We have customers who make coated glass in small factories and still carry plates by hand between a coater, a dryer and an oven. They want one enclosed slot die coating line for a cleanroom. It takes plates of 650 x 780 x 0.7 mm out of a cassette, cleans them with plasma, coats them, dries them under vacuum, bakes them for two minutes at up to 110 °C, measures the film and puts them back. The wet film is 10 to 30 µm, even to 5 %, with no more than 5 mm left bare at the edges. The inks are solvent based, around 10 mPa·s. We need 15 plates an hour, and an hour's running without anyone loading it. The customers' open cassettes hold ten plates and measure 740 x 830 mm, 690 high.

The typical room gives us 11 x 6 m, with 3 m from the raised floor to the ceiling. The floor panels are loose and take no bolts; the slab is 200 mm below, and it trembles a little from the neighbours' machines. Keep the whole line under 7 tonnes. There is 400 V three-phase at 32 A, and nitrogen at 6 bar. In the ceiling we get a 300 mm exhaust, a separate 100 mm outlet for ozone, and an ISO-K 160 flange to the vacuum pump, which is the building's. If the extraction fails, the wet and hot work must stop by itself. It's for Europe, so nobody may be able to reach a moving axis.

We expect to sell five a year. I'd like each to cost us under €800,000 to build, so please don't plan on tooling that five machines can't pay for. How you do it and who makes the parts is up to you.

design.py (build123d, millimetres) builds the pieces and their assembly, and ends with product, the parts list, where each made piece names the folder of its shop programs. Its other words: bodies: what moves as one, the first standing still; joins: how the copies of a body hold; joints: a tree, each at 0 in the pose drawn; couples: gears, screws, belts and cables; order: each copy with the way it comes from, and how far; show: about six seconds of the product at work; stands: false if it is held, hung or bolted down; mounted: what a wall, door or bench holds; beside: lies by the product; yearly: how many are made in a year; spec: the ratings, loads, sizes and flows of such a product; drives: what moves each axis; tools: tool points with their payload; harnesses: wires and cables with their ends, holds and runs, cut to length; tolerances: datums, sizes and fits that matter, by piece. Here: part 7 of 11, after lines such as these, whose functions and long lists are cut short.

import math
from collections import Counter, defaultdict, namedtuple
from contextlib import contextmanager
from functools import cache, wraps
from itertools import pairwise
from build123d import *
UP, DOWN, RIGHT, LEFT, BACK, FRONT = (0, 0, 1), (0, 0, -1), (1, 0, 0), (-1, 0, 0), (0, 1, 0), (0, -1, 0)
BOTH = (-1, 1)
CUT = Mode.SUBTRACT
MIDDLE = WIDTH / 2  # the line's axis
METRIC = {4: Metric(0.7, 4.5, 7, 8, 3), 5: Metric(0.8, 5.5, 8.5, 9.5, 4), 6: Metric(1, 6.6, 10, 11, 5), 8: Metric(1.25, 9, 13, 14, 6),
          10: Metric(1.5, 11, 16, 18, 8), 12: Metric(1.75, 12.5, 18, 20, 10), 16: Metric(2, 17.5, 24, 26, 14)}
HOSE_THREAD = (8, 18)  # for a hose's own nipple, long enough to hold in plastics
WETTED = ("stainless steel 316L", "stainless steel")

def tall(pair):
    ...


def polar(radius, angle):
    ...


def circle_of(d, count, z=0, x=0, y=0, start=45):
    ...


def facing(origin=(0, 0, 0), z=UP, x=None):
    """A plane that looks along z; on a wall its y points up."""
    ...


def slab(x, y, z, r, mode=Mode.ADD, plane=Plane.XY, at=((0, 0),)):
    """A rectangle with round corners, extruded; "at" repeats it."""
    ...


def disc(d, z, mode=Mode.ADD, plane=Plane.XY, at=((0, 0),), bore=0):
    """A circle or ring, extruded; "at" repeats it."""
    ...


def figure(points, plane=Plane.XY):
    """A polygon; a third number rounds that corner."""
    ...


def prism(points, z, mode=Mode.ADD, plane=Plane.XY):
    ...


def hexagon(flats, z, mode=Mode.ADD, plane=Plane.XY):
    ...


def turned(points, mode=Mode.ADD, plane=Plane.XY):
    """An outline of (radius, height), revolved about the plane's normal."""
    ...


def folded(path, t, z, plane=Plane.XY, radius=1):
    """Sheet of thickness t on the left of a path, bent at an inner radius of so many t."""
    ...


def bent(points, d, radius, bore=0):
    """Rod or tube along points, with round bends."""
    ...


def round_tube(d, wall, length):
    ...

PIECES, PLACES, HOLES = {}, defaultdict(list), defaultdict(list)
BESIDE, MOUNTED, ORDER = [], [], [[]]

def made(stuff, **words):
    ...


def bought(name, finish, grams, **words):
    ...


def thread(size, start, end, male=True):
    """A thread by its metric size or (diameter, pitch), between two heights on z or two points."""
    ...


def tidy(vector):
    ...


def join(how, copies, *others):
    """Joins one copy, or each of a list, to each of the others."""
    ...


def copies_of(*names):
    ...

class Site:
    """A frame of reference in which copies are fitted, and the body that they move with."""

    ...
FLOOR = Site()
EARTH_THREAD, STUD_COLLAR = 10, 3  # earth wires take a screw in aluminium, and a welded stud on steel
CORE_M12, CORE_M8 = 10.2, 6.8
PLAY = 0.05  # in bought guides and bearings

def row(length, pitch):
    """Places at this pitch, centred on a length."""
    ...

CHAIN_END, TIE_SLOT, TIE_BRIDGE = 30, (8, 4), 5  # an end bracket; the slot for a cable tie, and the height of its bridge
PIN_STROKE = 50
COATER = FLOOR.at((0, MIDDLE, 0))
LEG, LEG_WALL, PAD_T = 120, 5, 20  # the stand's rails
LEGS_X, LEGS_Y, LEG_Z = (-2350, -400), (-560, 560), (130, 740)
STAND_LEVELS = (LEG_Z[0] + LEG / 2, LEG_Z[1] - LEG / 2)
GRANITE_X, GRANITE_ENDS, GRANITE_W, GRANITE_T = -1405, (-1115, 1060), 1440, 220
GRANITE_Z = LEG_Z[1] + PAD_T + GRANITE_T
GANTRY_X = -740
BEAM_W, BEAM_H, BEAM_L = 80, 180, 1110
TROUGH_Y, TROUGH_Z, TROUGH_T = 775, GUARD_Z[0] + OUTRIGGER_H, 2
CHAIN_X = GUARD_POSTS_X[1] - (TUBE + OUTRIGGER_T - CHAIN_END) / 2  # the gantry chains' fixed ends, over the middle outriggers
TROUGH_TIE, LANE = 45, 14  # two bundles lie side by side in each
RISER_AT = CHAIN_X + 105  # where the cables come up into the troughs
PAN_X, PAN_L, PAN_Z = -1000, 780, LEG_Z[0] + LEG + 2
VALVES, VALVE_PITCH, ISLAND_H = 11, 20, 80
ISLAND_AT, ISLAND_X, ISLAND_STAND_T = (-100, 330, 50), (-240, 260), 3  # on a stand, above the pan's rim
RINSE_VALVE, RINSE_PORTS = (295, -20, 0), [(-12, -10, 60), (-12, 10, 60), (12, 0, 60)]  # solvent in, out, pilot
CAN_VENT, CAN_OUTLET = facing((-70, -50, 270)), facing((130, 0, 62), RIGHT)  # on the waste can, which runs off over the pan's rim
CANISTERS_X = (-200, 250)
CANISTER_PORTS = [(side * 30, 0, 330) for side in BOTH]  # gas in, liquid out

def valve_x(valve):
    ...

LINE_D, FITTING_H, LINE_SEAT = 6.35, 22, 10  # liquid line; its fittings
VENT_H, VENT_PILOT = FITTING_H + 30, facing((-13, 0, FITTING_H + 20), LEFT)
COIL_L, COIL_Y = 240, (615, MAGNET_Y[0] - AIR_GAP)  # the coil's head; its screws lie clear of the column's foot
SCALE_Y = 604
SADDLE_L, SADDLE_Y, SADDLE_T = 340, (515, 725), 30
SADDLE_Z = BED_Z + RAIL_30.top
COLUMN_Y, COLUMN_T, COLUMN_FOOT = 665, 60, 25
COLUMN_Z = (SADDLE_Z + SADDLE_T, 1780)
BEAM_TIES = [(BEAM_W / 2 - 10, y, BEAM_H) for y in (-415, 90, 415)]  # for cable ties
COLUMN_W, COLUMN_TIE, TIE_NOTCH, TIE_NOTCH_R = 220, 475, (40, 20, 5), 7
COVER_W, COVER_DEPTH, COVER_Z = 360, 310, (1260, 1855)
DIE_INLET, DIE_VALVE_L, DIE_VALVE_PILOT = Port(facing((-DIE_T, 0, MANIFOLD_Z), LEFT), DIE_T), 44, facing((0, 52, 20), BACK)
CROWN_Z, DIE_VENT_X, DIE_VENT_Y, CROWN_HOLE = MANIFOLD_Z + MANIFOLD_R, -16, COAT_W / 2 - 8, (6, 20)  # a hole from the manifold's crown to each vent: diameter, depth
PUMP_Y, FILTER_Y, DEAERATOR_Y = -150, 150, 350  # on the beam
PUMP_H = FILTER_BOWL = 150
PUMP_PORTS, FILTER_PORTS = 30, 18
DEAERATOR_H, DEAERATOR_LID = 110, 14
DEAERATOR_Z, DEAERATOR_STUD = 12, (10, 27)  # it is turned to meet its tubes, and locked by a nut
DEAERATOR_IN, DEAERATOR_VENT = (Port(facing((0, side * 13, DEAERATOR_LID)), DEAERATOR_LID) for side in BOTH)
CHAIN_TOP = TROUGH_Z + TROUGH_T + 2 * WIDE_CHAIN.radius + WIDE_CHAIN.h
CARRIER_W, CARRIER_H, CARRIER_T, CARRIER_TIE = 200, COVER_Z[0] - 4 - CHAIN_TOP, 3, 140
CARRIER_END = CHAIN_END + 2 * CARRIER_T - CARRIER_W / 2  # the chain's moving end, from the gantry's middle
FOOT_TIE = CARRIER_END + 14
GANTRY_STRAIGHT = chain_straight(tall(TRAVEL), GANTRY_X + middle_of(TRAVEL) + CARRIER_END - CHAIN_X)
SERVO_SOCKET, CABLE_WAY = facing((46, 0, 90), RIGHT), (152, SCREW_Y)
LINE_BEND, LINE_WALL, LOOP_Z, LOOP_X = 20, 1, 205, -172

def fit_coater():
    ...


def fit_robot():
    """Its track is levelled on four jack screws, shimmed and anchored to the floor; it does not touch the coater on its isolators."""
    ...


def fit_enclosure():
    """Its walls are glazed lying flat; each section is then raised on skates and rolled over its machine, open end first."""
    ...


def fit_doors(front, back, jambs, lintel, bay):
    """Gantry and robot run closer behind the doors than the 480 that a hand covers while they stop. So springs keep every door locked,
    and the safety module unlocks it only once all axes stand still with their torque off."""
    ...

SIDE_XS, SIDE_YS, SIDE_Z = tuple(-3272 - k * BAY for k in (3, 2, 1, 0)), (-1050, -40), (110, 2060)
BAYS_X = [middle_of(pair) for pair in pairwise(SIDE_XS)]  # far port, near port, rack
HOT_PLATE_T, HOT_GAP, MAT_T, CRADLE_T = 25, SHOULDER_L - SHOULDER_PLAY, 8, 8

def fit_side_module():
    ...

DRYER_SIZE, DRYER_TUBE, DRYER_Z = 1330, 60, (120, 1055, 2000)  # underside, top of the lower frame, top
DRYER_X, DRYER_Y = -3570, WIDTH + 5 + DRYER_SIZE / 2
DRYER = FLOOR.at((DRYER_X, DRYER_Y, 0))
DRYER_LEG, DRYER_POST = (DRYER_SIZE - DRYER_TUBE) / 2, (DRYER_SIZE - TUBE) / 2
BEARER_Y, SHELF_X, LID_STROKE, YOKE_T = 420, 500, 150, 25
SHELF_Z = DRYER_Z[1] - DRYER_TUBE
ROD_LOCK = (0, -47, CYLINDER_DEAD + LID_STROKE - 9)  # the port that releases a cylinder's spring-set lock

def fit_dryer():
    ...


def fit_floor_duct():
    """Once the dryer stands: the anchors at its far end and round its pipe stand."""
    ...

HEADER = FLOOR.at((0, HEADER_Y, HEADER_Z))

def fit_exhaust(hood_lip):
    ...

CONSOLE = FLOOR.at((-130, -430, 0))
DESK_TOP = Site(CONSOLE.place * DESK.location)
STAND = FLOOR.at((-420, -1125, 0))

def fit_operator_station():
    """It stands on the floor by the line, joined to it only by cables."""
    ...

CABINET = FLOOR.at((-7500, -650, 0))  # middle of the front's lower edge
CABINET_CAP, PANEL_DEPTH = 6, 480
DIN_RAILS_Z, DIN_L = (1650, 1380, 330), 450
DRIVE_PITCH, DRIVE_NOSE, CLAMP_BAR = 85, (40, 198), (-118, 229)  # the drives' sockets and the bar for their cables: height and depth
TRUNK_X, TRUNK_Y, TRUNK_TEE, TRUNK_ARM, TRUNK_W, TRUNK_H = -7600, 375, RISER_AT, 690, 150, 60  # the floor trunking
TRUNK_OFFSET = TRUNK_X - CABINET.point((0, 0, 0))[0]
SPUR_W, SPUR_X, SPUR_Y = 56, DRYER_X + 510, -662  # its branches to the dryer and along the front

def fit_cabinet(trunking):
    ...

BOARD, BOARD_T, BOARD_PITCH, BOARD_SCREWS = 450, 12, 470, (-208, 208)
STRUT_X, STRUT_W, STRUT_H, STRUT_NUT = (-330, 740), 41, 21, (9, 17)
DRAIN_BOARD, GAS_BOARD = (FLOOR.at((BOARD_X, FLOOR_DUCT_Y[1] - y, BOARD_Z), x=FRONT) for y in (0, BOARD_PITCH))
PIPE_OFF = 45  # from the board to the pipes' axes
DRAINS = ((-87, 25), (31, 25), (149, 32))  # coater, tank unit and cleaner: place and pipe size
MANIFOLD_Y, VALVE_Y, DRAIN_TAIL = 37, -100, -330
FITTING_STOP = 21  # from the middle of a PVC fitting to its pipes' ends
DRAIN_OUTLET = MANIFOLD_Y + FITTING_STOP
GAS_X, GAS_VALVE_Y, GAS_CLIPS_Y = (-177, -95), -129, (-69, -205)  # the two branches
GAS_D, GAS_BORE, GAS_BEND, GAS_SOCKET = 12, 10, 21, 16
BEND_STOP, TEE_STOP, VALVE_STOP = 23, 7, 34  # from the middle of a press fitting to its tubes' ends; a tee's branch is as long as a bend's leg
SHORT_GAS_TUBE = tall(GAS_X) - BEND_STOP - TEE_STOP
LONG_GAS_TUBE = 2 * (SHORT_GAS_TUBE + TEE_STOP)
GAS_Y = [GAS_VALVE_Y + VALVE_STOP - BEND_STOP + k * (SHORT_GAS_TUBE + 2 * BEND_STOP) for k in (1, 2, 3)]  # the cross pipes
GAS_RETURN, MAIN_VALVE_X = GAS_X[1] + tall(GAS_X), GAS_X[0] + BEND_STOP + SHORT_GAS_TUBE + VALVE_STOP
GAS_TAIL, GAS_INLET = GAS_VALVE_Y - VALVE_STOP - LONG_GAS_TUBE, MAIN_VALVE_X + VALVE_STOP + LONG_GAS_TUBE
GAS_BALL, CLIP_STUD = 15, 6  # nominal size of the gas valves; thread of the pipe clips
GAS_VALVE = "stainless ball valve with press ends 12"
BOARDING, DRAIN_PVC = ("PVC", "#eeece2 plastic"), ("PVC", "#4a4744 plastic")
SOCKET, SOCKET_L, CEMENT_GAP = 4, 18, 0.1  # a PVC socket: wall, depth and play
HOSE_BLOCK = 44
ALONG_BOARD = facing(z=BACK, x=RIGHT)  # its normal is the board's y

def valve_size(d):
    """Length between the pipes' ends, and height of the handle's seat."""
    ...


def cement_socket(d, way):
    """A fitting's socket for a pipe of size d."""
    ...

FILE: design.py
def drain_tee(d):
    """Its run lies along x, and its branch for the small pipe toward -y."""
    small = DRAINS[0][1]
    with BuildPart() as part:
        disc(d + 2 * SOCKET, 2 * FITTING_STOP, plane=Plane.YZ)
        disc(small + 6, (0, FITTING_STOP), plane=Plane.XZ)
        for size, way in ((d, LEFT), (d, RIGHT), (small, FRONT)):
            cement_socket(size, way)
        disc(d - 4, 2 * FITTING_STOP, CUT, Plane.YZ)
        disc(small - 5, (0, FITTING_STOP), CUT, Plane.XZ)
    return part.part


@bought("PVC bend 25, 90 degrees, cement sockets", DRAIN_PVC[1], 35, material="PVC")
def make_drain_bend():
    d = DRAINS[0][1]
    with BuildPart() as part:
        bent([(0, -FITTING_STOP, 0), (0, 0, 0), (FITTING_STOP, 0, 0)], d + 6, FITTING_STOP - 4, d - 4)
        for way in (FRONT, RIGHT):
            cement_socket(d, way)
    return part.part


@bought("PVC tee 25, cement sockets", DRAIN_PVC[1], 45, material="PVC")
def make_drain_tee():
    return drain_tee(DRAINS[1][1])


@bought("PVC reducing tee 32 x 25, cement sockets", DRAIN_PVC[1], 65, material="PVC")
def make_reducing_tee():
    return drain_tee(DRAINS[2][1])


@made(DRAIN_PVC)
def make_small_nipple():
    """It lies between two fittings, and between a small valve and its fitting."""
    return round_tube(DRAINS[0][1], 2, DRAINS[1][0] - DRAINS[0][0] - 2 * FITTING_STOP)


@made(DRAIN_PVC)
def make_small_drain():
    return round_tube(DRAINS[0][1], 2, VALVE_Y - valve_size(DRAINS[0][1])[0] / 2 - DRAIN_TAIL)


@made(DRAIN_PVC)
def make_large_drain():
    return round_tube(DRAINS[2][1], 2, VALVE_Y - valve_size(DRAINS[2][1])[0] / 2 - DRAIN_TAIL)


@made(DRAIN_PVC)
def make_hose_block():
    """It is cemented over the three drains' ends, and takes their hoses"""
    with BuildPart() as part:
        slab((DRAINS[0][0] - HOSE_BLOCK / 2, DRAINS[2][0] + HOSE_BLOCK / 2), HOSE_BLOCK, (-HOSE_THREAD[1], SOCKET_L), 6)
        for x, d in DRAINS:
            disc(d + CEMENT_GAP, (0, SOCKET_L), CUT, at=[(x, 0)])
    return part.part


def cut_ball_seat(d, plane=Plane.XY):
    """The room for a valve's ball and stem, with stops a quarter turn apart."""
    seat = valve_size(d)[1]
    with Locations(plane):
        Sphere(0.6 * d, mode=CUT)
    disc(0.4 * d, (0, seat), CUT, plane)
    prism([(0, 0), *(polar(0.6 * d, angle) for angle in range(-15, 106, 30))], (seat - 4, seat), CUT, plane)


def ball_and_stem(d, bore):
    seat = valve_size(d)[1]
    Sphere(0.6 * d - 2 * PLAY)
    disc(0.4 * d - 4 * PLAY, (0, seat + 1))
    disc(bore, 2 * d, CUT, ALONG_BOARD)
    prism([(0, 0), polar(0.45 * d, -15), polar(0.45 * d, 15)], (seat - 3.8, seat + 1))


def valve_body(d):
    """A ball valve along y with a ribbed union nut at each end."""
    length, seat = valve_size(d)
    nut = (0.75 * d, 1.5 * d)
    half = [(0.4 * d, length / 2), (d / 2, length / 2), (d / 2, 2.1 * d), (0.68 * d, 2.1 * d), (0.68 * d, nut[1]), (d, nut[1]), (d, nut[0]), (0.85 * d, nut[0])]
    with BuildPart() as part:
        disc(0.9 * d, (0.5 * d, seat))
        turned(half + [(r, -y) for r, y in half[::-1]], plane=ALONG_BOARD)
        for side in BOTH:
            disc(0.24 * d, (side * (nut[0] + 1), side * (nut[1] - 1)), plane=ALONG_BOARD, at=circle_of(2 * d - 1, 8, start=22.5))
        cut_ball_seat(d)
    return part.part


def valve_handle(d):
    seat = valve_size(d)[1]
    half = [(0.36 * d, 1.75 * d, 3), (0.66 * d, -0.3 * d, 8), (0.44 * d, -1.55 * d, 3)]
    outline = half + [(-x, y, r) for x, y, r in half[::-1]]
    with BuildPart() as part:
        ball_and_stem(d, 0.8 * d)
        loft([figure([(across * x, along * y, r) for x, y, r in outline], Plane.XY.offset(seat + z)) for across, along, z in ((1, 1, 0.2), (0.8, 0.96, 0.7 * d))])
        prism([(0.62 * x, 0.62 * y - 0.2 * d, 1) for x, y, _ in outline], (seat + 0.5 * d, seat + 0.7 * d), CUT)
    return part.part


@bought("PVC union ball valve 25", "#4a4744 plastic", 230, material="PVC")
def make_small_valve():
    return valve_body(DRAINS[0][1])


@bought("PVC union ball valve 25", "#e03a1e plastic", 30)
def make_small_valve_handle():
    return valve_handle(DRAINS[0][1])


LARGE_VALVE = "PVC union ball valve 32, one socket and one long spigot end"


@bought(LARGE_VALVE, "#4a4744 plastic", 380, material="PVC")
def make_large_valve():
    d = DRAINS[2][1]
    start = valve_size(d)[0] / 2
    with BuildPart() as part:
        add(valve_body(d))
        add(facing((0, start, 0), BACK).location * round_tube(d, 2, MANIFOLD_Y - FITTING_STOP - VALVE_Y - start))
    return part.part


@bought(LARGE_VALVE, "#e03a1e plastic", 45)
def make_large_valve_handle():
    return valve_handle(DRAINS[2][1])


def press_socket(stop, way):
    """A press-fit socket with the bead that holds its O-ring; the tube ends at stop."""
    r, mouth = GAS_D / 2, stop + GAS_SOCKET
    turned([(GAS_BORE / 2, stop - 1), (r + 1.5, stop - 1), (r + 1.5, mouth - 6), (r + 3.5, mouth - 4.5), (r + 3.5, mouth - 1.5), (r + 1.5, mouth), (r, mouth), (r, stop), (GAS_BORE / 2, stop)], plane=facing(z=way))

@bought("stainless press bend 12, 90 degrees", "stainless steel", 35, material=WETTED[0])
def make_gas_bend():
    with BuildPart() as part:
        bent([(0, -BEND_STOP, 0), (0, 0, 0), (BEND_STOP, 0, 0)], GAS_D + 1, GAS_BEND, GAS_BORE)
        for way in (FRONT, RIGHT):
            press_socket(BEND_STOP, way)
    return part.part


@bought("stainless press tee 12", "stainless steel", 45, material=WETTED[0])
def make_gas_tee():
    with BuildPart() as part:
        disc(GAS_D + 4, 2 * TEE_STOP + 6, plane=Plane.YZ, bore=GAS_D)
        disc(GAS_D, 2 * TEE_STOP, plane=Plane.YZ)
        disc(GAS_D + 1, (3, BEND_STOP), plane=Plane.XZ)
        for stop, way in ((TEE_STOP, LEFT), (TEE_STOP, RIGHT), (BEND_STOP, FRONT)):
            press_socket(stop, way)
        disc(GAS_BORE, 2 * TEE_STOP, CUT, Plane.YZ)
        disc(GAS_BORE - 0.5, (0, BEND_STOP), CUT, Plane.XZ)
    return part.part


@made(WETTED)
def make_short_gas_tube():
    return round_tube(GAS_D, (GAS_D - GAS_BORE) / 2, SHORT_GAS_TUBE)


@made(WETTED)
def make_long_gas_tube():
    return round_tube(GAS_D, (GAS_D - GAS_BORE) / 2, LONG_GAS_TUBE)


@bought(GAS_VALVE, "stainless steel", 210, material=WETTED[0])
def make_gas_valve():
    end = VALVE_STOP
    with BuildPart() as part:
        turned([(0, -end), (9, -end), (9, -16), (12, -12), (12, 8), (14, 8), (14, 16), (8, 16), (8, end), (0, end)], plane=ALONG_BOARD)
        for reach in ((1 - end, -21), (18, 30)):
            hexagon(21, reach, plane=ALONG_BOARD)
        disc(0.9 * GAS_BALL, (0, valve_size(GAS_BALL)[1]))
        disc(GAS_BORE, 2 * end, CUT, ALONG_BOARD)
        for way in (FRONT, BACK):
            press_socket(end, way)
        cut_ball_seat(GAS_BALL)
    return part.part


@bought(GAS_VALVE, "#d8261c plastic", 60)
def make_gas_lever():
    z = valve_size(GAS_BALL)[1] + 0.2
    with BuildPart() as part:
        ball_and_stem(GAS_BALL, GAS_BORE)
        folded([(-34, z + 12), (-26, z + 12), (-12, z), (7, z)], 2, 12, Plane.YZ)
        slab(14, (-73, -32), (z + 10.5, z + 15.5), 4)  # grip
        hexagon(9, (z + 2, z + 7))
    return part.part


def pipe_clip(d):
    """Two ribbed half rings and their screws, on a post with a round foot."""
    ears = [(side * (d / 2 + 7), 0) for side in BOTH]
    with BuildPart() as part:
        turned([(0, -BOARD_T), (CLIP_STUD / 2, -BOARD_T), (CLIP_STUD / 2, 0), (12, 0), (12, 2), (4, 2), (4, PIPE_OFF), (0, PIPE_OFF)])
        slab(d + 25, 11, (PIPE_OFF - 3, PIPE_OFF + 3), 5)
        disc(8, (PIPE_OFF + 3, PIPE_OFF + 6), at=ears)
        slab(1.2, 8, (PIPE_OFF + 4.5, PIPE_OFF + 6), 0, CUT, at=ears)
        for grow, width in ((3, 12), (6, 3)):
            disc(d + grow, width, plane=Plane.XZ, at=[(0, PIPE_OFF)])
        disc(d, 12, CUT, Plane.XZ, [(0, PIPE_OFF)])
    return part.part


@bought("pipe clip 25 on a stud M6", "zinc steel", 45, threads=[thread(CLIP_STUD, 0, -BOARD_T)])
def make_small_clip():
    return pipe_clip(DRAINS[0][1])


@bought("pipe clip 32 on a stud M6", "zinc steel", 55, threads=[thread(CLIP_STUD, 0, -BOARD_T)])
def make_large_clip():
    return pipe_clip(DRAINS[2][1])


@bought("pipe clip 12 on a stud M6", "stainless steel", 35, threads=[thread(CLIP_STUD, 0, -BOARD_T)])
def make_gas_clip():
    return pipe_clip(GAS_D)


def fit_clip(site, board, name, place, way, pipe):
    """A clip goes onto its pipe from the side "way", and its stud into the board."""
    site.tap(board, [(*place, 0)], DOWN, CLIP_STUD, BOARD_T)
    join("clamp", site.put(name, (*place, 0), x=tidy(Vector(way).cross(Vector(UP))), way=way, travel=200), pipe)


def fit_gas_line(board):
    """Tube by tube from the inlet to both outlets; each fitting is pressed onto its tubes."""
    run, (x0, x1), (y0, y1, y2) = GAS_BOARD.at((0, 0, PIPE_OFF)), GAS_X, GAS_Y

    def tube(size, fitting, place, way, stop):
        copy = run.put(f"{size} gas tube", Vector(*place) + Vector(way) * stop, way, travel=GAS_SOCKET + 5)
        join("crimp", fitting, copy)
        return copy

    def valve(name, place, x, way):
        site = run.at((*place, 0), x=x)
        pair = [site.copy("Gas valve"), site.at(body=name).copy("Gas lever")]
        site.joint(name, "hinge", (0, 0, 0), UP, (0, 90), holds_by=pair)
        run.step(pair, way, GAS_SOCKET + 5)
        return pair[0]

    def tail(body, place, way, clip):
        pipe = tube("Long", body, place, way, VALVE_STOP)
        fit_clip(GAS_BOARD, board, "Gas clip", clip, way, pipe)

    place = (MAIN_VALVE_X, y2)
    fitting, stop = valve("main gas", place, BACK, UP), VALVE_STOP
    tail(fitting, place, RIGHT, (GAS_INLET - 35, y2))
    branches = []
    for size, way, name, corner, turn in (("Short", LEFT, "Gas bend", (x0, y2), RIGHT), ("Short", FRONT, "Gas bend", (x0, y1), BACK), ("Long", RIGHT, "Gas bend", (GAS_RETURN, y1), FRONT),
                                          ("Short", FRONT, "Gas bend", (GAS_RETURN, y0), LEFT), ("Short", LEFT, "Gas tee", (x1, y0), RIGHT), ("Short", LEFT, "Gas bend", (x0, y0), RIGHT)):
        pipe, fitting = tube(size, fitting, place, way, stop), run.put(name, (*corner, 0), UP, turn, way, GAS_SOCKET + 5)
        join("crimp", fitting, pipe)
        place, stop = corner, TEE_STOP if name == "Gas tee" else BEND_STOP
        branches.insert(0, fitting)
    for name, x, fitting in zip(("coater gas", "meter gas"), GAS_X, branches):
        pipe = tube("Short", fitting, (x, y0), FRONT, BEND_STOP)
        fit_clip(GAS_BOARD, board, "Gas clip", (x, GAS_CLIPS_Y[0]), FRONT, pipe)
        body = valve(name, (x, GAS_VALVE_Y), RIGHT, FRONT)
        join("crimp", body, pipe)
        tail(body, (x, GAS_VALVE_Y), FRONT, (x, GAS_CLIPS_Y[1]))


def fit_drain_line(board):
    """From the outlet to the three valves and their hoses; all sockets are cemented."""
    run, (x0, x1, x2) = DRAIN_BOARD.at((0, 0, PIPE_OFF)), (x for x, _ in DRAINS)
    fittings, tails = [run.put("Reducing tee", (x2, MANIFOLD_Y, 0), x=FRONT)], []
    outlet = run.put("Large drain", (x2, DRAIN_OUTLET, 0), BACK)
    join("glue", outlet, fittings[0])
    fit_clip(DRAIN_BOARD, board, "Large clip", (x2, 102), BACK, outlet)
    for name, start, x in (("Drain tee", x2, x1), ("Drain bend", x1, x0)):
        pipe = run.put("Small nipple", (start - FITTING_STOP, MANIFOLD_Y, 0), LEFT)
        fittings.insert(0, run.put(name, (x, MANIFOLD_Y, 0), way=LEFT))
        join("glue", pipe, *fittings[:2])
    for (x, d), fitting, served in zip(DRAINS, fittings, ("coater", "tank unit", "cleaner")):
        size, site = "Small" if d == DRAINS[0][1] else "Large", run.at((x, VALVE_Y, 0))
        line = [fitting]
        if size == "Small":
            line.append(run.put("Small nipple", (x, MANIFOLD_Y - FITTING_STOP, 0), FRONT))
        pair = [site.copy(f"{size} valve"), site.at(body=f"{served} drain").copy(f"{size} valve handle")]
        line.append(pair[0])
        fit_clip(DRAIN_BOARD, board, f"{size} clip", (x, -22), FRONT, line[1])
        site.joint(f"{served} drain", "hinge", (0, 0, 0), UP, (0, 90), holds_by=pair)
        site.step(pair, FRONT)
        tails.append(site.put(f"{size} drain", (0, -valve_size(d)[0] / 2, 0), FRONT))
        for a, b in pairwise([*line, tails[-1]]):
            join("glue", a, b)
        fit_clip(DRAIN_BOARD, board, f"{size} clip", (x, -185), FRONT, tails[-1])
    ends = run.put("Hose block", (0, DRAIN_TAIL, 0), BACK, RIGHT, way=FRONT)
    join("glue", ends, *tails)
    for x, _ in DRAINS:
        run.hole(ends, (x, DRAIN_TAIL - HOSE_THREAD[1], 0), BACK, CORE_M8, HOSE_THREAD[1] + 6, *HOSE_THREAD)


def fit_valve_boards():
    struts, grip = DRAIN_BOARD.put_all("Strut", [(0, y, -BOARD_T - STRUT_H) for y in BOARD_SCREWS]), BOARD_T + STRUT_H - STRUT_NUT[1]
    MOUNTED.extend(struts)
    for site, name, fit_line in ((GAS_BOARD, "Gas", fit_gas_line), (DRAIN_BOARD, "Drain", fit_drain_line)):
        board = site.put(f"{name} board", (0, 0, -BOARD_T))
        for strut, y in zip(struts, BOARD_SCREWS):
            for x in BOARD_SCREWS:
                site.hole(board, (x, y, 0), DOWN, METRIC[6].clear, BOARD_T)
                site.tap(strut, [(x, y, -grip)], DOWN, 6, tall(STRUT_NUT), wall=tall(STRUT_NUT))
                site.put("Board screw", (x, y, 0), travel=45)
        with site.group(f"{name.lower()} valves"):
            fit_line(board)


# ---------------------------------------------------------------- the line, in the order in which it is set up

fit_cabinet(COATER.put("Floor trunking"))
fit_coater()
fit_robot()
fit_doors(*fit_enclosure())
hood_lip = fit_side_module()
with DRYER.group("dryer", BACK, 500):
    fit_dryer()
fit_floor_duct()
fit_exhaust(hood_lip)
MOUNTED.extend(copies_of("Header hanger", "Wide hanger", "Ceiling spigot"))
fit_operator_station()
fit_valve_boards()


# ---------------------------------------------------------------- wiring and hoses

HARNESSES = []

# Free lengths of each harness, in the order of its runs
CUT_LIST = {
    "Nitrogen": (1155,),
    "Solvent nitrogen": (1225,),
    "Solvent supply": (1100,),
    "Trap vent": (545,),
    "Rinse pilot": (650,),
    "Ink supply": (430,),
    "Table": (190, 190, 195, 160, 255, 210, 73, 150, 90, 235, 165),
    "Aligner 1": (190, 190, 195, 255, 210, 150, 150, 135),
    "Aligner 2": (190, 190, 195, 265, 150, 150, 135),
    "Wiper": (190, 190, 195, 190, 255, 210, 525, 250, 230, 230, 345, 230, 250),
    "Ink": (725, 405, 490, 395, 460, 655, 605, 225, 560, 425, 550, 485, 595, 495, 310, 185, 185, 150, 150, 535, 515),
    "Hot plate": (190, 190, 320, 275, 710, 295, 1000, 76, 91, 130, 95),
    "Dryer": (190, 190, 195, 260, 305, 765, 440, 245, 245, 305, 180, 620, 110, 300, 125, 110, 300, 125, 320, 320),
    "Robot": (165, 160, 145, 130, 175, 690, 380, 245, 290, 240, 395, 280, 820, 225, 780, 225, 535),
    "Tower 1": (170, 135, 133, 405, 570, 815, 240, 130, 255, 225, 485, 510),
    "Tower 2": (180, 140, 124, 570, 815, 240, 130, 255, 225, 485, 510),
    "Coater signals": (305, 310, 325, 345, 365, 570, 230, 400, 165, 175, 840, 225, 560, 430, 240, 525, 305, 285),
    "Track": (118, 445, 325, 155, 120, 155, 325, 575, 455, 165, 275, 275, 270, 265, 280, 280, 335),
    "Drive bus 1": (445,),
    "Drive bus 2": (385,),
    "Module bus": (435,),
    "Cabinet": (117, 51, 540),
    "Outside": (325, 525, 120, 135, 225, 215, 325, 325, 215, 200, 140, 130, 215, 325, 325, 215, 220, 140),
    "Pendant": (1460,),
    "Inside": (345, 345, 160, 83, 500, 205, 160, 83, 160, 160, 165, 83, 500, 205, 370),
    "Bay door": (355, 250, 170, 175, 205, 390, 140),
    "Exhaust": (350, 365, 365),
    "Fan supply": (365,),
    "Roof filters": (130, 225, 130, 225, 130, 225, 130, 225, 130, 225, 225),
    "Bridge": (355, 420, 455, 435, 525, 230, 290, 260, 215, 125, 135, 215, 220),
    "Port 1": (360, 250, 295, 170, 350, 375, 335),
    "Port 2": (385, 250, 295, 170, 350, 375, 325),
    "Rack": (350, 405, 470, 490, 465, 300, 285),
    "Heater": (905,),
    "Heater sensor": (905,),
    "Hot plate earth": (1260, 130),
    "Side roof": (350, 415, 530, 195, 430, 215, 215, 215),
    "Dryer valves": (390, 480, 280, 425, 265, 490, 290, 295),
    "Chamber vent": (1020,),
    "Console": (355, 365, 410, 420, 235, 330, 320, 375, 405, 160, 270, 635, 290),
    "Computer cord": (620,),
    "Monitor cord": (845,),
    "Video cord": (730,),
    "Gas": (425, 490, 310, 310, 605, 975, 390, 310),
    "Drains": (385, 370, 1075, 455, 1105, 275, 235, 275),
}

# Kinds of cable and hose, with their diameters
MOTOR_CABLE, SCALE_CABLE = ("4x1.5 screened chain cable", 8.5), ("8x0.25 screened twisted pair chain cable", 6.8)
SERVO_CABLE = ("4x0.75 + 2x2x0.34 screened hybrid chain cable, brake and encoder pairs each twisted and screened", 10.2)
TRACK_CABLE = (SERVO_CABLE[0].replace("4x0.75", "4x1.5"), 11.5)
PUMP_CABLE, GAUGE_CABLE = ("8x0.5 screened twisted pair chain cable", 8.1), ("4x0.14 screened chain cable", 4.4)
LOCK_CABLE = ("5x0.34 grey cable", 5.6)
SUPPLY_CABLE, BUS_CABLE, SWITCH_CABLE = ("4x0.75 cable", 6.2), ("Cat6", 6), ("4x0.14 cable", 3.8)
AIR_HOSE, THIN_HOSE, INK_HOSE, RINSE_HOSE = ("PU hose 6x4", 6), ("PU hose 4x2.5", 4), ("PFA hose 6.35x4.35", LINE_D), ("PFA hose 4x2", 4)
SAFETY_CABLE, LINK_CABLE, PENDANT_CABLE, LAMP_CABLE = ("4x0.5 grey cable", 5.7), ("3x0.34 grey cable", 4.7), ("7x0.34 grey cable", 6.4), ("2x0.75 grey cable", 5.6)
FAN_CABLE, MAINS_CABLE, HEATER_CABLE, SENSOR_CABLE = ("3x0.75 cable", 5.7), ("3x1.5 cable", 7.1), ("3x2.5 silicone cable", 8.5), ("2x0.25 silicone cable", 4)
GAS_HOSE, DRAIN_HOSE, VACUUM_HOSE = ("PU hose 10x6.5", 10), ("PFA hose 10x8", 10), ("PFA hose 8x5", 8)
MAINS_CORES, SIGNAL_COLOURS = ("brown", "blue", "green-yellow"), ("brown", "blue", "black", "white", "grey", "pink", "violet")
BASE_PITCH = 400
MOTOR_CORES = {"U": "black", "V": "grey", "W": "brown", "PE": "green-yellow"}
SERVO_PAIRS = (("brake+", "red", 0.4), ("brake-", "blue", 0.4), ("encoder+", "white", 0.1), ("encoder-", "violet", 0.1))
HYBRID_PAIRS = [(net, f"{colour} 0.34 mm2", amps) for net, colour, amps in SERVO_PAIRS]
PAIR_COLOURS = ("brown", "white", "green", "yellow", "grey", "pink", "blue", "red")


def on(copy):
    """The site of a copy's own coordinates."""
    name, _, number = copy.rpartition("-")
    return Site(PLACES[name][int(number) - 1])


class Harness:
    """Ends and holds are placed in the coordinates of the copy that has them, unless a site is given."""

    def __init__(self, name, after):
        self.ends, self.holds, self.runs, self.wires, self.cables = {}, {}, [], [], []
        self.lengths, self.pins = iter(CUT_LIST.get(name, ())), Counter()
        HARNESSES.append({"name": name, "after": after, "ends": self.ends, "holds": self.holds, "runs": self.runs, "wires": self.wires, "cables": self.cables})

    def end(self, name, copy, by, at, out, site=None, row=None, **words):
        site = site or on(copy)
        self.ends[name] = {"on": copy, "by": by, "at": site.point(at), "out": site.way(out), **({"row": site.way(row)} if row else {}), **words}
        return name

    def plug(self, name, copy, by, plane, **words):
        return self.end(name, copy, by, plane.origin, plane.z_dir, **words)

    def breakout(self, name, site, at, along, **words):
        self.holds[name] = {**words, "at": site.point(at), "along": site.way(along)}
        return name

    def tie(self, name, copy, at, along, site=None):
        return self.breakout(name, site or on(copy), at, along, tie=copy)

    def early(self, *names, after=None):
        """Ends and holds that are fitted while a hand still reaches them: with their own piece, or after another."""
        for words in ((self.ends | self.holds)[name] for name in names):
            words["after"] = after or words.get("tie") or words["on"]

    def base(self, name, copy, at, along, site=None):
        """A self-adhesive tie base."""
        return self.breakout(name, site or on(copy), at, along, by="glue", on=copy)

    def clip(self, name, start, bend, *legs, **words):
        """From a hold along straight legs, each a copy and the point where it ends, on tie bases that stand back from the corners by bend. Gives the last base."""
        last, count = start, 0
        corners = [Vector(self.holds[start]["at"]), *(Vector(end) for _, end in legs)]
        for (copy, _), (a, b) in zip(legs, pairwise(corners)):
            way, near, far = (b - a).normalized(), bend * (a != corners[0]), (b - a).length - bend * (b != corners[-1])
            spans = math.ceil((far - near - 5) / BASE_PITCH)
            for k in range(not near, spans + 1):
                place, count = a + way * (near + (far - near) * k / max(spans, 1)), count + 1
                chord = place - Vector(self.holds[last]["at"])
                turn = max(math.radians(chord.get_angle(way)), 0.1)
                self.runs.append({"via": [last, round(chord.length * turn / math.sin(turn), 1), self.base(f"{name} {count}", copy, place, way, FLOOR)], **words})
                last = f"{name} {count}"
        return last

    def length(self, *steps):
        """Between two holds in line a run is straight; the others stand in the cut list."""
        holds = [self.holds[step] for step in steps if isinstance(step, str) and step in self.holds]
        if len(holds) == 2:
            way = Vector(holds[1]["at"]) - Vector(holds[0]["at"])
            if all(way.cross(Vector(hold["along"])).length < 3 for hold in holds):
                return round(1.002 * way.length, 1)
        return next(self.lengths, 0)

    def run(self, site, *via, **words):
        """Ends and holds by name, and points of the site between them. A dressed run is as long as its way."""
        steps = []
        for step, following in pairwise(via):
            steps += [step, 0 if "dressed" in words else self.length(step, following)] if isinstance(step, str) else [site.point(step)]
        self.runs.append({"via": [*steps, via[-1]], **words})
        return via[-1]

    def dress(self, site, *via, **words):
        return self.run(site, *via, dressed=True, **words)

    def in_duct(self, duct, site, *via):
        return self.dress(site, *via, **{"in": duct})

    def in_chain(self, fixed, moving, length):
        onward = Vector(self.holds[fixed]["at"]) + Vector(self.holds[fixed]["along"]) * 2 * CHAIN_END
        self.runs.append({"via": [fixed, round(length), tidy(onward), moving], "chain": True})
        return moving

    def cable(self, kind, start, end, amps=0):
        self.cables.append({"kind": kind[0], "d": kind[1], "from": start, "to": end, **({"amps": amps} if amps else {})})

    def cores(self, kind, start, end, nets, amps=0.1):
        """A cable whose cores take the next free pins at both ends; the first two carry the load."""
        cores = []
        for net, colour in zip(nets, MAINS_CORES if "PE" in nets else SIGNAL_COLOURS):
            self.pins.update((start, end))
            cores.append([net, str(self.pins[start]), str(self.pins[end]), colour, amps if len(cores) < 2 else 0])
        self.cables.append({"kind": kind[0], "d": kind[1], "from": start, "to": end, "cores": cores})

    def doubled(self, kind, start, end, supply, amps, pairs):
        """Four twisted pairs: two share the supply, and two carry signals."""
        nets = [supply, "0V"] * 2 + [pair + sign for pair in pairs for sign in "+-"]
        self.cables.append({"kind": kind[0], "d": kind[1], "from": start, "to": end,
                            "cores": [[f"{end} {net}", str(pin), str(pin), colour, amps / 2 * (pin <= 4)] for pin, (net, colour) in enumerate(zip(nets, PAIR_COLOURS), 1)]})

    def motor(self, kind, start, end, amps, pairs=()):
        """Three phases and earth, and a hybrid cable's pairs, pin for pin."""
        cores = [*((net, colour, amps * (net != "PE")) for net, colour in MOTOR_CORES.items()), *pairs]
        self.cables.append({"kind": kind[0], "d": kind[1], "from": start, "to": end,
                            "cores": [[net if net == "PE" else f"{end} {net}", str(pin), str(pin), *rest] for pin, (net, *rest) in enumerate(cores, 1)]})


CABINET_PANEL = CABINET.at((0, PANEL_DEPTH, 0), FRONT)
GANTRY, TRUNKING, ISLAND = COATER.at((GANTRY_X, 0, 0)), "Floor trunking-1", "Valve island-1"
TRUNK_Z = 24


def drive_plug(harness, name, rack, slot, by="M17 8", shift=0):
    """A hybrid cable's screens go on through its metal plugs at both ends."""
    return harness.end(name, f"Servo drives-{rack}", by, ((slot - 3) * DRIVE_PITCH + shift, *DRIVE_NOSE), FRONT, row=RIGHT, keyed="coding pins")


def clamp_bar(harness, rack, x, d):
    return harness.tie(f"bar {rack}", f"Servo drives-{rack}", (x, CLAMP_BAR[0], CLAMP_BAR[1] + d / 2), FRONT)


def leave_cabinet(harness, start, lane):
    """From the lower clamp bar under the mounting plate into the floor trunking."""
    mouth = harness.breakout("mouth", CABINET, (TRUNK_OFFSET + lane, PANEL_DEPTH - 60, TRUNK_Z + 6), BACK)
    return harness.run(FLOOR, start, mouth, cover="ties")


def trunk_bend(lane):
    return TRUNK_X + lane, TRUNK_Y - lane, TRUNK_Z


def valve_port(harness, name, valve, side):
    return harness.end(name, ISLAND, "fitting", (valve_x(valve), side * 20, ISLAND_H), UP)


def rinse_port(harness, name, number):
    return harness.end(name, "Rinse valve-1", "fitting", RINSE_PORTS[number], UP)


def node_socket(harness, name, number, by="M8 4"):
    """The bus node's sockets stand in four rows of three."""
    return harness.end(name, ISLAND, by, (-195 + 26 * (number // 3), 32 * (number % 3 - 1), ISLAND_H), UP, keyed="numbered sleeves")


def gantry_chain(harness, side, lane, d, start, *via):
    """Up into the trough, and through the chain to the arm's foot."""
    y, number = side * (TROUGH_Y + lane), BOTH.index(side) + 1
    low, high = TROUGH_Z + TROUGH_T + d / 2 + 1.5, CHAIN_TOP - d / 2
    fixed = harness.run(COATER, start, *via, (RISER_AT, y, low - 60), (RISER_AT - 30, y, low + 4), harness.tie("trough", f"Carrier trough-{number}", (CHAIN_X + TROUGH_TIE, y, low), LEFT, COATER), cover="spiral")
    harness.early(fixed)
    moving = harness.tie("foot", f"Carrier arm-{number}", (FOOT_TIE, y, high), LEFT, GANTRY)
    return harness.in_chain(fixed, moving, GANTRY_STRAIGHT + TROUGH_TIE + FOOT_TIE - CARRIER_END + math.pi * (high - low) / 2)


def up_tower(harness, side, lane, d, start, **words):
    """Through the arm and its window, to the column's edge."""
    y, inner, number = side * (TROUGH_Y + lane), side * (COLUMN_Y + COLUMN_T / 2 - lane), BOTH.index(side) + 1
    x, edge = (CARRIER_W - d) / 2 - CARRIER_T, (COLUMN_W + d) / 2
    arm = harness.tie("arm", f"Carrier arm-{number}", (x, y, CHAIN_TOP + CARRIER_TIE), UP, GANTRY)
    column = harness.tie("column", f"Gantry column-{number}", (edge, inner, COLUMN_Z[0] + COLUMN_TIE), UP, GANTRY)
    return harness.run(GANTRY, start, (15, y, CHAIN_TOP + 25), arm, (x, y, CHAIN_TOP + 185), (145 + lane, y - side * 15, CHAIN_TOP + 240),
                       (145 + lane, inner, COVER_Z[0]), (edge, inner, COVER_Z[0] + 200), column, **words)


def wire_tower(side):
    """Linear motor, read head and lift servo of one tower, from their drives."""
    number, slot, lane, (upper, lower) = (1, 3, 12, (30, -60)) if side < 0 else (2, 1, -20, (-120, -120))
    harness, y, d = Harness(f"Tower {number}", "Carrier arm-2"), side * (TROUGH_Y - LANE), 18
    first, second = clamp_bar(harness, 1, upper, d), clamp_bar(harness, 2, lower, d)
    plugs = (drive_plug(harness, "motor drive", 1, slot, "pluggable 5.08 4", -20), drive_plug(harness, "scale input", 1, slot, "D-sub 9", 18), drive_plug(harness, "lift drive", 1, slot + 1))
    for plug in plugs:
        harness.run(FLOOR, plug, first)
    mouth = leave_cabinet(harness, harness.run(FLOOR, first, second, cover="ties"), lane)
    outlet = harness.breakout("outlet", COATER, (RISER_AT, side * (TRUNK_ARM - 10), TRUNK_Z), (0, side, 0))
    harness.in_duct(TRUNKING, COATER, mouth, trunk_bend(lane), (RISER_AT, TRUNK_Y - lane, TRUNK_Z), outlet)
    foot = gantry_chain(harness, side, -LANE, d, outlet, (RISER_AT, y, 120))
    fork = harness.run(GANTRY, foot, harness.tie("toe", f"Carrier arm-{number}", (-FOOT_TIE, y, CHAIN_TOP - 7), RIGHT, GANTRY), (135, y + side * 10, CHAIN_TOP), (175, y + side * 12, SADDLE_Z - 15),
                       harness.base("saddle", f"Saddle-{number}", (SADDLE_L / 2 + 7, side * (SADDLE_Y[1] - 12), SADDLE_Z + 8), (0, side, 0), GANTRY))
    for name, copy, x, lead_y in (("coil", "Motor coil", COIL_L / 2, COIL_Y[1] - 7), ("read head", "Read head", 25, SCALE_Y)):
        harness.run(GANTRY, fork, (SADDLE_L / 2 + 5, side * (lead_y + 25), SADDLE_Z - 7), harness.end(name, f"{copy}-{number}", "lead", (x, side * lead_y, SADDLE_Z - 9), RIGHT, GANTRY))
    harness.early(foot, "toe", after="Gantry chain-1")  # the inner lane is tied to the arm before that goes on its column
    servo = harness.plug("servo", f"Servo case-{number}", "M17 8", SERVO_SOCKET)
    harness.run(GANTRY, up_tower(harness, side, -LANE, SERVO_CABLE[1], foot), (CABLE_WAY[0], side * CABLE_WAY[1], COVER_Z[1] - 20), servo)
    harness.motor(MOTOR_CABLE, plugs[0], "coil", 3.5)
    harness.doubled(SCALE_CABLE, plugs[1], "read head", "+5V", 0.2, ("data", "clock"))  # loses 0.18 V
    harness.motor(SERVO_CABLE, plugs[2], servo, 2.6, HYBRID_PAIRS)


def beam_tie(harness, number, d, way):
    _, y, z = BEAM_TIES[number]
    return harness.tie(f"beam {number + 1}", "Die beam-1", ((BEAM_W + d) / 2, y, z - 20 - 9 * way), (0, way, 0))


def lift_loop(harness, side, d, start):
    """A free bow from the column to the beam takes the die's lift."""
    top = COLUMN_Z[0] + COLUMN_TIE + 110
    return harness.run(GANTRY, start, (120, side * 620, top), (95, side * 530, top - 90), beam_tie(harness, side + 1, d, -side))


def wire_coater_signals():
    """Controller to the valve island, and through the front chain to pump and gap sensors."""
    harness, lane, d = Harness("Coater signals", "Carrier arm-2"), -48, 15
    first, second = clamp_bar(harness, 1, -180, d), clamp_bar(harness, 2, -180, d)
    names = ("island supply", "island bus", "pump module", "gap input 1", "gap input 2")
    fan = harness.run(CABINET_PANEL, first, harness.breakout("fan", CABINET_PANEL, (-180, 1170, CLAMP_BAR[1] + d / 2), FRONT), cover="ties")
    for k, (name, by) in enumerate(zip(names, ("pluggable 3.81 4", "RJ45", "pluggable 3.81 8", "pluggable 3.81 4", "pluggable 3.81 4"))):
        x = -144 + 32 * k
        harness.end(name, "Controller-1", by, (x, 0, 90), UP, row=BACK, keyed="coding pins")
        harness.run(on("Controller-1"), name, fan)
    mouth = leave_cabinet(harness, harness.run(FLOOR, first, second, cover="ties"), lane)
    x, y = TRUNK_TEE - 170, LEGS_Y[1] - LEG / 2 - 6.1
    tee = harness.in_duct(TRUNKING, COATER, mouth, trunk_bend(lane), harness.breakout("tee", COATER, (x - 70, TRUNK_Y - lane, TRUNK_Z), RIGHT))
    node = harness.run(COATER, tee, harness.base("rail", "Stand rail-2", (x, y, 210), UP, COATER), harness.breakout("node", on(ISLAND), (-310, 60, 200), RIGHT))
    for name, number, kind, source, amps in (("supply in", 2, SUPPLY_CABLE, names[0], 1.5), ("bus in", 1, BUS_CABLE, names[1], 0)):
        harness.run(on(ISLAND), node, node_socket(harness, name, number, "M12 4"))
        harness.cable(kind, source, name, amps)

    d, x, y = 12.4, RISER_AT + 35, -TROUGH_Y - LANE
    outlet = harness.in_duct(TRUNKING, COATER, tee, (x, TRUNK_Y - lane, 46), harness.breakout("outlet", COATER, (x, 10 - TRUNK_ARM, TRUNK_Z), FRONT))
    beam = lift_loop(harness, -1, d, up_tower(harness, -1, LANE, d, gantry_chain(harness, -1, LANE, d, outlet, (x, y, 120))))
    harness.run(FLOOR, beam, harness.end("pump", "Dosing pump-1", "M12 8", (85, -28, 68), FRONT))
    harness.doubled(PUMP_CABLE, names[2], "pump", "+24V", 1.7, ("command", "reply"))  # loses 0.85 V
    middle = harness.run(FLOOR, beam, beam_tie(harness, 1, GAUGE_CABLE[1], 1))
    for number, start, y in ((1, beam, -360), (2, middle, 150)):
        sensor = harness.end(f"gap sensor {number}", f"Gap sensor-{number}", "M8 4", (-25, 0, 10), LEFT, keyed="length")
        harness.run(on("Die beam-1"), start, (BEAM_W / 2 + 5, y, BEAM_H - 70), (BEAM_W / 2 + 5, y - 20, 0), sensor)
        harness.cable(GAUGE_CABLE, names[2 + number], sensor, 0.1)


def wire_earth():
    """From the cabinet's earth terminal to the coater's stand."""
    harness, lane, x, y = Harness("Earth", "Isolator-4"), -66, TRUNK_TEE - 205, LEGS_Y[1] - LEG / 2 - 2.4
    terminal, stand = harness.end("terminal", "Terminals-1", "ferrule", (-147, 0, 48), UP), harness.end("stand", "Earth stud-2", "ring M6", (0, 0, STUD_COLLAR), LEFT, row=UP)
    front = CABINET_PANEL.point((0, 0, 110))[1] - MIDDLE
    rail = harness.in_duct(TRUNKING, COATER, terminal, (TRUNK_X + lane, front, DIN_RAILS_Z[2]), (TRUNK_X + lane, front, TRUNK_Z), trunk_bend(lane), (x, TRUNK_Y + 60, TRUNK_Z), (x, TRUNK_Y + 60, 90),
                           (x, y, 150), harness.base("rail", "Stand rail-2", (x, y, 210), UP, COATER))
    harness.dress(COATER, rail, (x, y, 273), (x, LEGS_Y[1], 258), stand)
    harness.wires.append(["PE", "terminal.1", "stand.1", "6 mm2 green-yellow"])


def pipe_ink():
    """Ink to the pump, the vents to the waste can, and pilot air for vent valves and die valve, through the back chain. The die's far vent hangs on tees at the near one."""
    harness, d, y, z = Harness("Ink", "Carrier arm-2"), 15.8, TROUGH_Y + LANE, 590
    tanks, gather = (harness.breakout(name, COATER, at, way) for name, at, way in (("tanks", (PAN_X + 100, 200, 650), BACK), ("gather", (PAN_X - 250, 450, z), LEFT)))
    harness.run(on("Trap tank-1"), harness.end("trap", "Trap tank-1", "fitting", (*polar(22, 60), 240), UP), (*polar(22, 60), 650 - PAN_Z), (60, 450, 650 - PAN_Z), tanks)
    over = z - PAN_Z - ISLAND_AT[2]
    for number, side in enumerate(BOTH, 1):
        harness.run(on("Waste can-1"), harness.end(f"waste {number}", "Waste can-1", "fitting", (45, side * 10, 290), UP), (45, side * 10, 650 - PAN_Z), (-100, 130, 650 - PAN_Z), tanks)
        harness.run(on(ISLAND), valve_port(harness, f"pilot valve {number}", 7, side), (valve_x(7), side * 20, over), (-80, 120, over), gather)
    harness.run(COATER, tanks, (PAN_X + 100, 450, z), gather)
    beam = lift_loop(harness, 1, d, up_tower(harness, 1, LANE, d, gantry_chain(harness, 1, LANE, d, gather, (RISER_AT, 560, z)), cover="ties"))
    site, x, top = on("Die beam-1"), BEAM_W / 2 + 8, BEAM_H + LOOP_Z + 20
    pump = harness.end("pump", "Dosing pump-1", "fitting", (0, -PUMP_PORTS, PUMP_H), UP)
    middle = harness.run(site, beam, beam_tie(harness, 1, LINE_D + THIN_HOSE[1], -1))
    harness.cable(INK_HOSE, "trap", harness.run(site, middle, (x, 20, BEAM_H - 11), (x, PUMP_Y + 70, top), (0, PUMP_Y - PUMP_PORTS, top), pump))
    vent_x, vent_y = DIE_VENT_X - BEAM_W / 2, DIE_VENT_Y
    lid_y, pilot_z = DEAERATOR_Y + DEAERATOR_VENT.plane.origin.Y, VENT_PILOT.origin.Z
    ways = {1: ([(x, 310, BEAM_H - 11), (x, 280, BEAM_H + 45), (vent_x, 290, BEAM_H + 45), (vent_x, vent_y, BEAM_H - 60)],
                [(x, 260, BEAM_H - 11), (x, 240, BEAM_H + 30), (vent_x - 35, 255, BEAM_H + 30), (vent_x - 45, vent_y, pilot_z)]),
            3: ([(x + 15, 330, BEAM_H - 11), (x + 15, 330, top + DEAERATOR_Z), (0, lid_y, top + DEAERATOR_Z)],
                [(x + 10, lid_y, BEAM_H - 11), (x + 10, lid_y, BEAM_H + DEAERATOR_Z + DEAERATOR_H + DEAERATOR_LID + pilot_z)])}
    for valve in (1, 2, 3):
        harness.end(f"vent {valve}", f"Vent valve-{valve}", "fitting", (0, 0, VENT_H), UP)
        harness.plug(f"pilot {valve}", f"Vent valve-{valve}", "fitting", VENT_PILOT)
    for number, (valve, (vent, pilot)) in enumerate(ways.items(), 1):
        harness.cable(INK_HOSE, f"waste {number}", harness.run(site, beam, *vent, f"vent {valve}"))
        harness.cable(THIN_HOSE, f"pilot valve {number}", harness.run(site, beam, *pilot, f"pilot {valve}"))
    for name, kind, height in (("vent", INK_HOSE, BEAM_H - 25), ("pilot", THIN_HOSE, 25)):
        bases = [harness.base(f"{name} line {k}", "Die beam-1", (-(BEAM_W + kind[1]) / 2, y, height), FRONT) for k, y in enumerate((190, 0, -190), 1)]
        harness.cable(kind, f"{name} 1", harness.run(site, f"{name} 1", *bases, f"{name} 2"))
        harness.early(*bases)
    source, pilot = valve_port(harness, "pilot valve 3", 11, 1), harness.plug("die valve", "Die valve-1", "fitting", DIE_VALVE_PILOT)
    harness.run(on(ISLAND), source, (valve_x(11), 20, over), (-40, 120, over), gather)
    harness.cable(THIN_HOSE, source, harness.run(site, middle, (x, 45, BEAM_H - 11), (x, 25, BEAM_H + 30), (-110, 0, BEAM_H + 30), pilot))
    harness.early("vent 1", "pilot 1", "vent 2", "pilot 2")


def arch(name, kind, start, end, height):
    """One hose or cable from an upright port or socket of the tank unit over to another; each end is a function of the harness."""
    harness = Harness(name, "Rinse valve-1")
    a, b = start(harness), end(harness)
    harness.run(FLOOR, a, *[(*harness.ends[name]["at"][:2], height) for name in (a, b)], b)
    harness.cable(kind, a, b)

def pipe_tanks():
    """Nitrogen to both canisters, ink to the trap tank, solvent to the rinse valve, the trap tank's vent and the four level switches."""
    arch("Nitrogen", AIR_HOSE, lambda h: valve_port(h, "valve", 8, -1), lambda h: h.end("canister", "Canister-1", "fitting", CANISTER_PORTS[0], UP), 690)
    arch("Solvent nitrogen", AIR_HOSE, lambda h: valve_port(h, "valve", 8, 1), lambda h: h.end("canister", "Canister-2", "fitting", CANISTER_PORTS[0], UP), 690)
    arch("Solvent supply", INK_HOSE, lambda h: h.end("canister", "Canister-2", "fitting", CANISTER_PORTS[1], UP), lambda h: rinse_port(h, "valve", 0), 670)
    arch("Trap vent", INK_HOSE, lambda h: h.end("trap", "Trap tank-1", "fitting", (*polar(22, -60), 240), UP), lambda h: h.plug("can", "Waste can-1", "fitting", CAN_VENT), 600)
    arch("Rinse pilot", THIN_HOSE, lambda h: valve_port(h, "valve", 6, -2), lambda h: rinse_port(h, "pilot", 2), 520)
    arch("Ink supply", INK_HOSE, lambda h: h.end("canister", "Canister-1", "fitting", CANISTER_PORTS[1], UP), lambda h: h.end("trap", "Trap tank-1", "fitting", (-22, 0, 240), UP), 640)
    harness = Harness("Level switches", ISLAND)
    pan = harness.base("pan", "Tank pan-1", (-220, 150, 6), FRONT)
    sensors = [(name, f"Canister-{number}", (0, 35, 312), UP, (0, 107, 150), [(-220, y, 6), (x, -213, 6), (x, -213, 210), (x, -185, 255), (x, -185, 390), (x, -285, 390)])
               for number, name, x, y in zip((1, 2), ("ink", "solvent"), CANISTERS_X, (-160, -60))]
    sensors += [("trap tank", "Trap tank-1", (0, 52, 180), BACK, (0, 47, 100), [(-220, -100, 6), (40, -250, 6), (40, -293, 135), (40, -215, 135), (40, -215, 180)]),
                ("waste can", "Waste can-1", (74, 0, 296), UP, (74, 97, 150), [(-220, 115, 6), (274, 97, 6), (274, 97, 370), (274, 0, 370)])]
    for number in (3, 6, 9):
        plug, x = node_socket(harness, f"input {number}", number), -295 + 26 * (number // 3)
        harness.dress(on("Tank pan-1"), plug, (x, 298, 200), (x, 240, 200), (-220, 230, 6), pan)
    for plug, (name, copy, at, out, wall, way) in zip(("input 3", "input 3", "input 6", "input 9"), sensors):  # a socket has two inputs
        a, b = map(Vector, way[:2])
        floor = harness.base(f"near {name}", "Tank pan-1", (a + b) / 2, (b - a).normalized())
        harness.cable(SWITCH_CABLE, plug, harness.dress(on("Tank pan-1"), pan, a, floor, b, harness.base(f"at {name}", copy, wall, UP), *way[2:],
                                                         harness.end(name, copy, "M8 4", at, out, keyed="length")), 0.05)
    harness.early("at trap tank")


def from_island(name, after, ports, number):
    """Hoses from the valve island, and a switch cable. Gives the harness, the hoses' ends, and the breakout over them."""
    harness = Harness(name, after)
    gather = harness.breakout("gather", on(ISLAND), (valve_x(ports[0][0] - 1), 0, 260), UP)
    starts = [valve_port(harness, f"valve {valve}{'AB'[side > 0]}", valve, side) for valve, side in ports]
    for start in (*starts, node_socket(harness, "input", number)):
        harness.run(FLOOR, start, gather)
    return harness, starts, gather


def under_granite(harness, start, end, d):
    """Tie bases along the granite's underside, between two places on the coater."""
    start, end = (Vector(*place, GRANITE_Z - GRANITE_T - d / 2) for place in (start, end))
    along, length = (end - start).normalized(), (end - start).length - 310
    count = math.ceil(length / 300)
    return [harness.base(f"granite {k + 1}", "Granite base-1", start + along * (110 + length * k / count), along, COATER) for k in range(count + 1)] if length > 0 else []


def air_loom(name, after, ports, number, way, d, top):
    """From the valve island up through one of the granite's holes. Gives the harness, the hoses' ends on the island, and the breakout at the height top."""
    harness, starts, gather = from_island(name, after, ports, number)
    x, y, _ = harness.holds[gather]["at"]
    bases = under_granite(harness, (x, y - MIDDLE), way, d)
    mouth = harness.run(COATER, gather, *bases, harness.breakout("mouth", COATER, (*way, GRANITE_Z - GRANITE_T), UP), cover="spiral")
    return harness, starts, harness.run(COATER, mouth, harness.breakout("way", COATER, (*way, top), UP), cover="sleeve")


def floor_loom(name, after, valve, number, x, lane, *pilots):
    """From the valve island down into the floor trunking. Gives the harness, its ends on the island, and the breakout in the trunking's lid."""
    harness, starts, gather = from_island(name, after, [*((valve, side) for side in BOTH), *pilots], number)
    y, z = LEGS_Y[1] - LEG / 2 - 6.8, STAND_LEVELS[1] + lane
    rail = [harness.base(f"rail {k + 1}", "Stand rail-4", (u, y, z), LEFT, COATER) for k, u in enumerate((PAN_X - 200, x + 150))]
    harness.early(*rail, after=ISLAND)
    return harness, (*starts[:2], "input", *starts[2:]), harness.run(COATER, gather, *rail, harness.breakout("lid", COATER, (x, TRUNK_Y - lane, TRUNK_H + 20), DOWN), cover="spiral")


def pipe_hot_plate():
    x, lane, z = TRUNK_TEE - 105, -10, TRUNK_H - 12
    harness, starts, lid = floor_loom("Hot plate", "Short cylinder case-2", 9, 0, x, lane)
    outlet = harness.in_duct(TRUNKING, COATER, lid, (x, TRUNK_Y - lane, z), (TRUNK_TEE - 45, TRUNK_Y - lane, z), (TRUNK_TEE - 45, SPUR_Y, z), (BAYS_X[2], SPUR_Y, z),
                             harness.breakout("outlet", COATER, (BAYS_X[2], SPUR_Y - 50, z), FRONT))
    rail = harness.base("sill", "Side long rail-6", (BAYS_X[2], SIDE_YS[1], SIDE_Z[0] - 6.8), FRONT, FLOOR)
    site = on("Cylinder cradle-1")
    fork = harness.run(site, outlet, rail, harness.base("cradle", "Cylinder cradle-1", (0, -60, -CRADLE_T - 6.8), FRONT), harness.breakout("fork", site, (0, -125, 15), UP), cover="spiral")
    cylinder_lines(harness, starts, cylinder_ends(harness, fork, "Short cylinder case-2", PIN_STROKE))


def pipe_dryer():
    """The lid's second cylinder hangs on tees at the first. A valve of its own releases both rod locks."""
    x, lane, z = TRUNK_TEE - 125, 30, TRUNK_H - 12
    harness, starts, lid = floor_loom("Dryer", "Cylinder shelf-2", 10, 10, x, lane, (11, -1))
    outlet = harness.in_duct(TRUNKING, COATER, lid, (x, TRUNK_Y - lane, z), (SPUR_X, TRUNK_Y - lane, z), harness.breakout("outlet", FLOOR, (SPUR_X, DRYER_Y - 190, z), BACK))
    x = DRYER_LEG - DRYER_TUBE / 2 - 6.8
    near = harness.run(DRYER, outlet, *[harness.base(f"stud {k + 1}", "Dryer stud-1", (x, 0, 400 + 300 * k), UP, DRYER) for k in range(2)], harness.breakout("near", DRYER, (x - 12, 0, SHELF_Z - 60), UP), cover="spiral")
    bearer = [harness.base(f"bearer {k + 1}", "Dryer rail-10", (300 - 300 * k, BEARER_Y, SHELF_Z - 6.8), LEFT, DRYER) for k in range(3)]
    rail = harness.base("rail", "Dryer rail-6", (DRYER_LEG, 220, SHELF_Z - 6.8), BACK, DRYER)
    shelf = harness.base("shelf", "Cylinder shelf-2", (SHELF_X - 30, BEARER_Y, SHELF_Z - 19), LEFT, DRYER)
    far = harness.run(DRYER, near, rail, (SHELF_X + 90, BEARER_Y - 60, SHELF_Z - 35), shelf, *bearer,
                      (60 - x, 120, SHELF_Z - 150), harness.breakout("far", DRYER, (12 - x, 0, SHELF_Z - 60), UP), cover="spiral")
    tees = cylinder_ends(harness, near, "Long cylinder case-2", LID_STROKE, " 2")
    cylinder_lines(harness, starts, tees)
    cylinder_lines(harness, tees, cylinder_ends(harness, far, "Long cylinder case-1", LID_STROKE, " 1"))
    locks = [harness.run(FLOOR, start, harness.end(f"unlock {number}", f"Long cylinder case-{number}", "fitting", ROD_LOCK, FRONT)) for number, start in ((2, near), (1, far))]
    for pair in pairwise((starts[3], *locks)):
        harness.cable(THIN_HOSE, *pair)
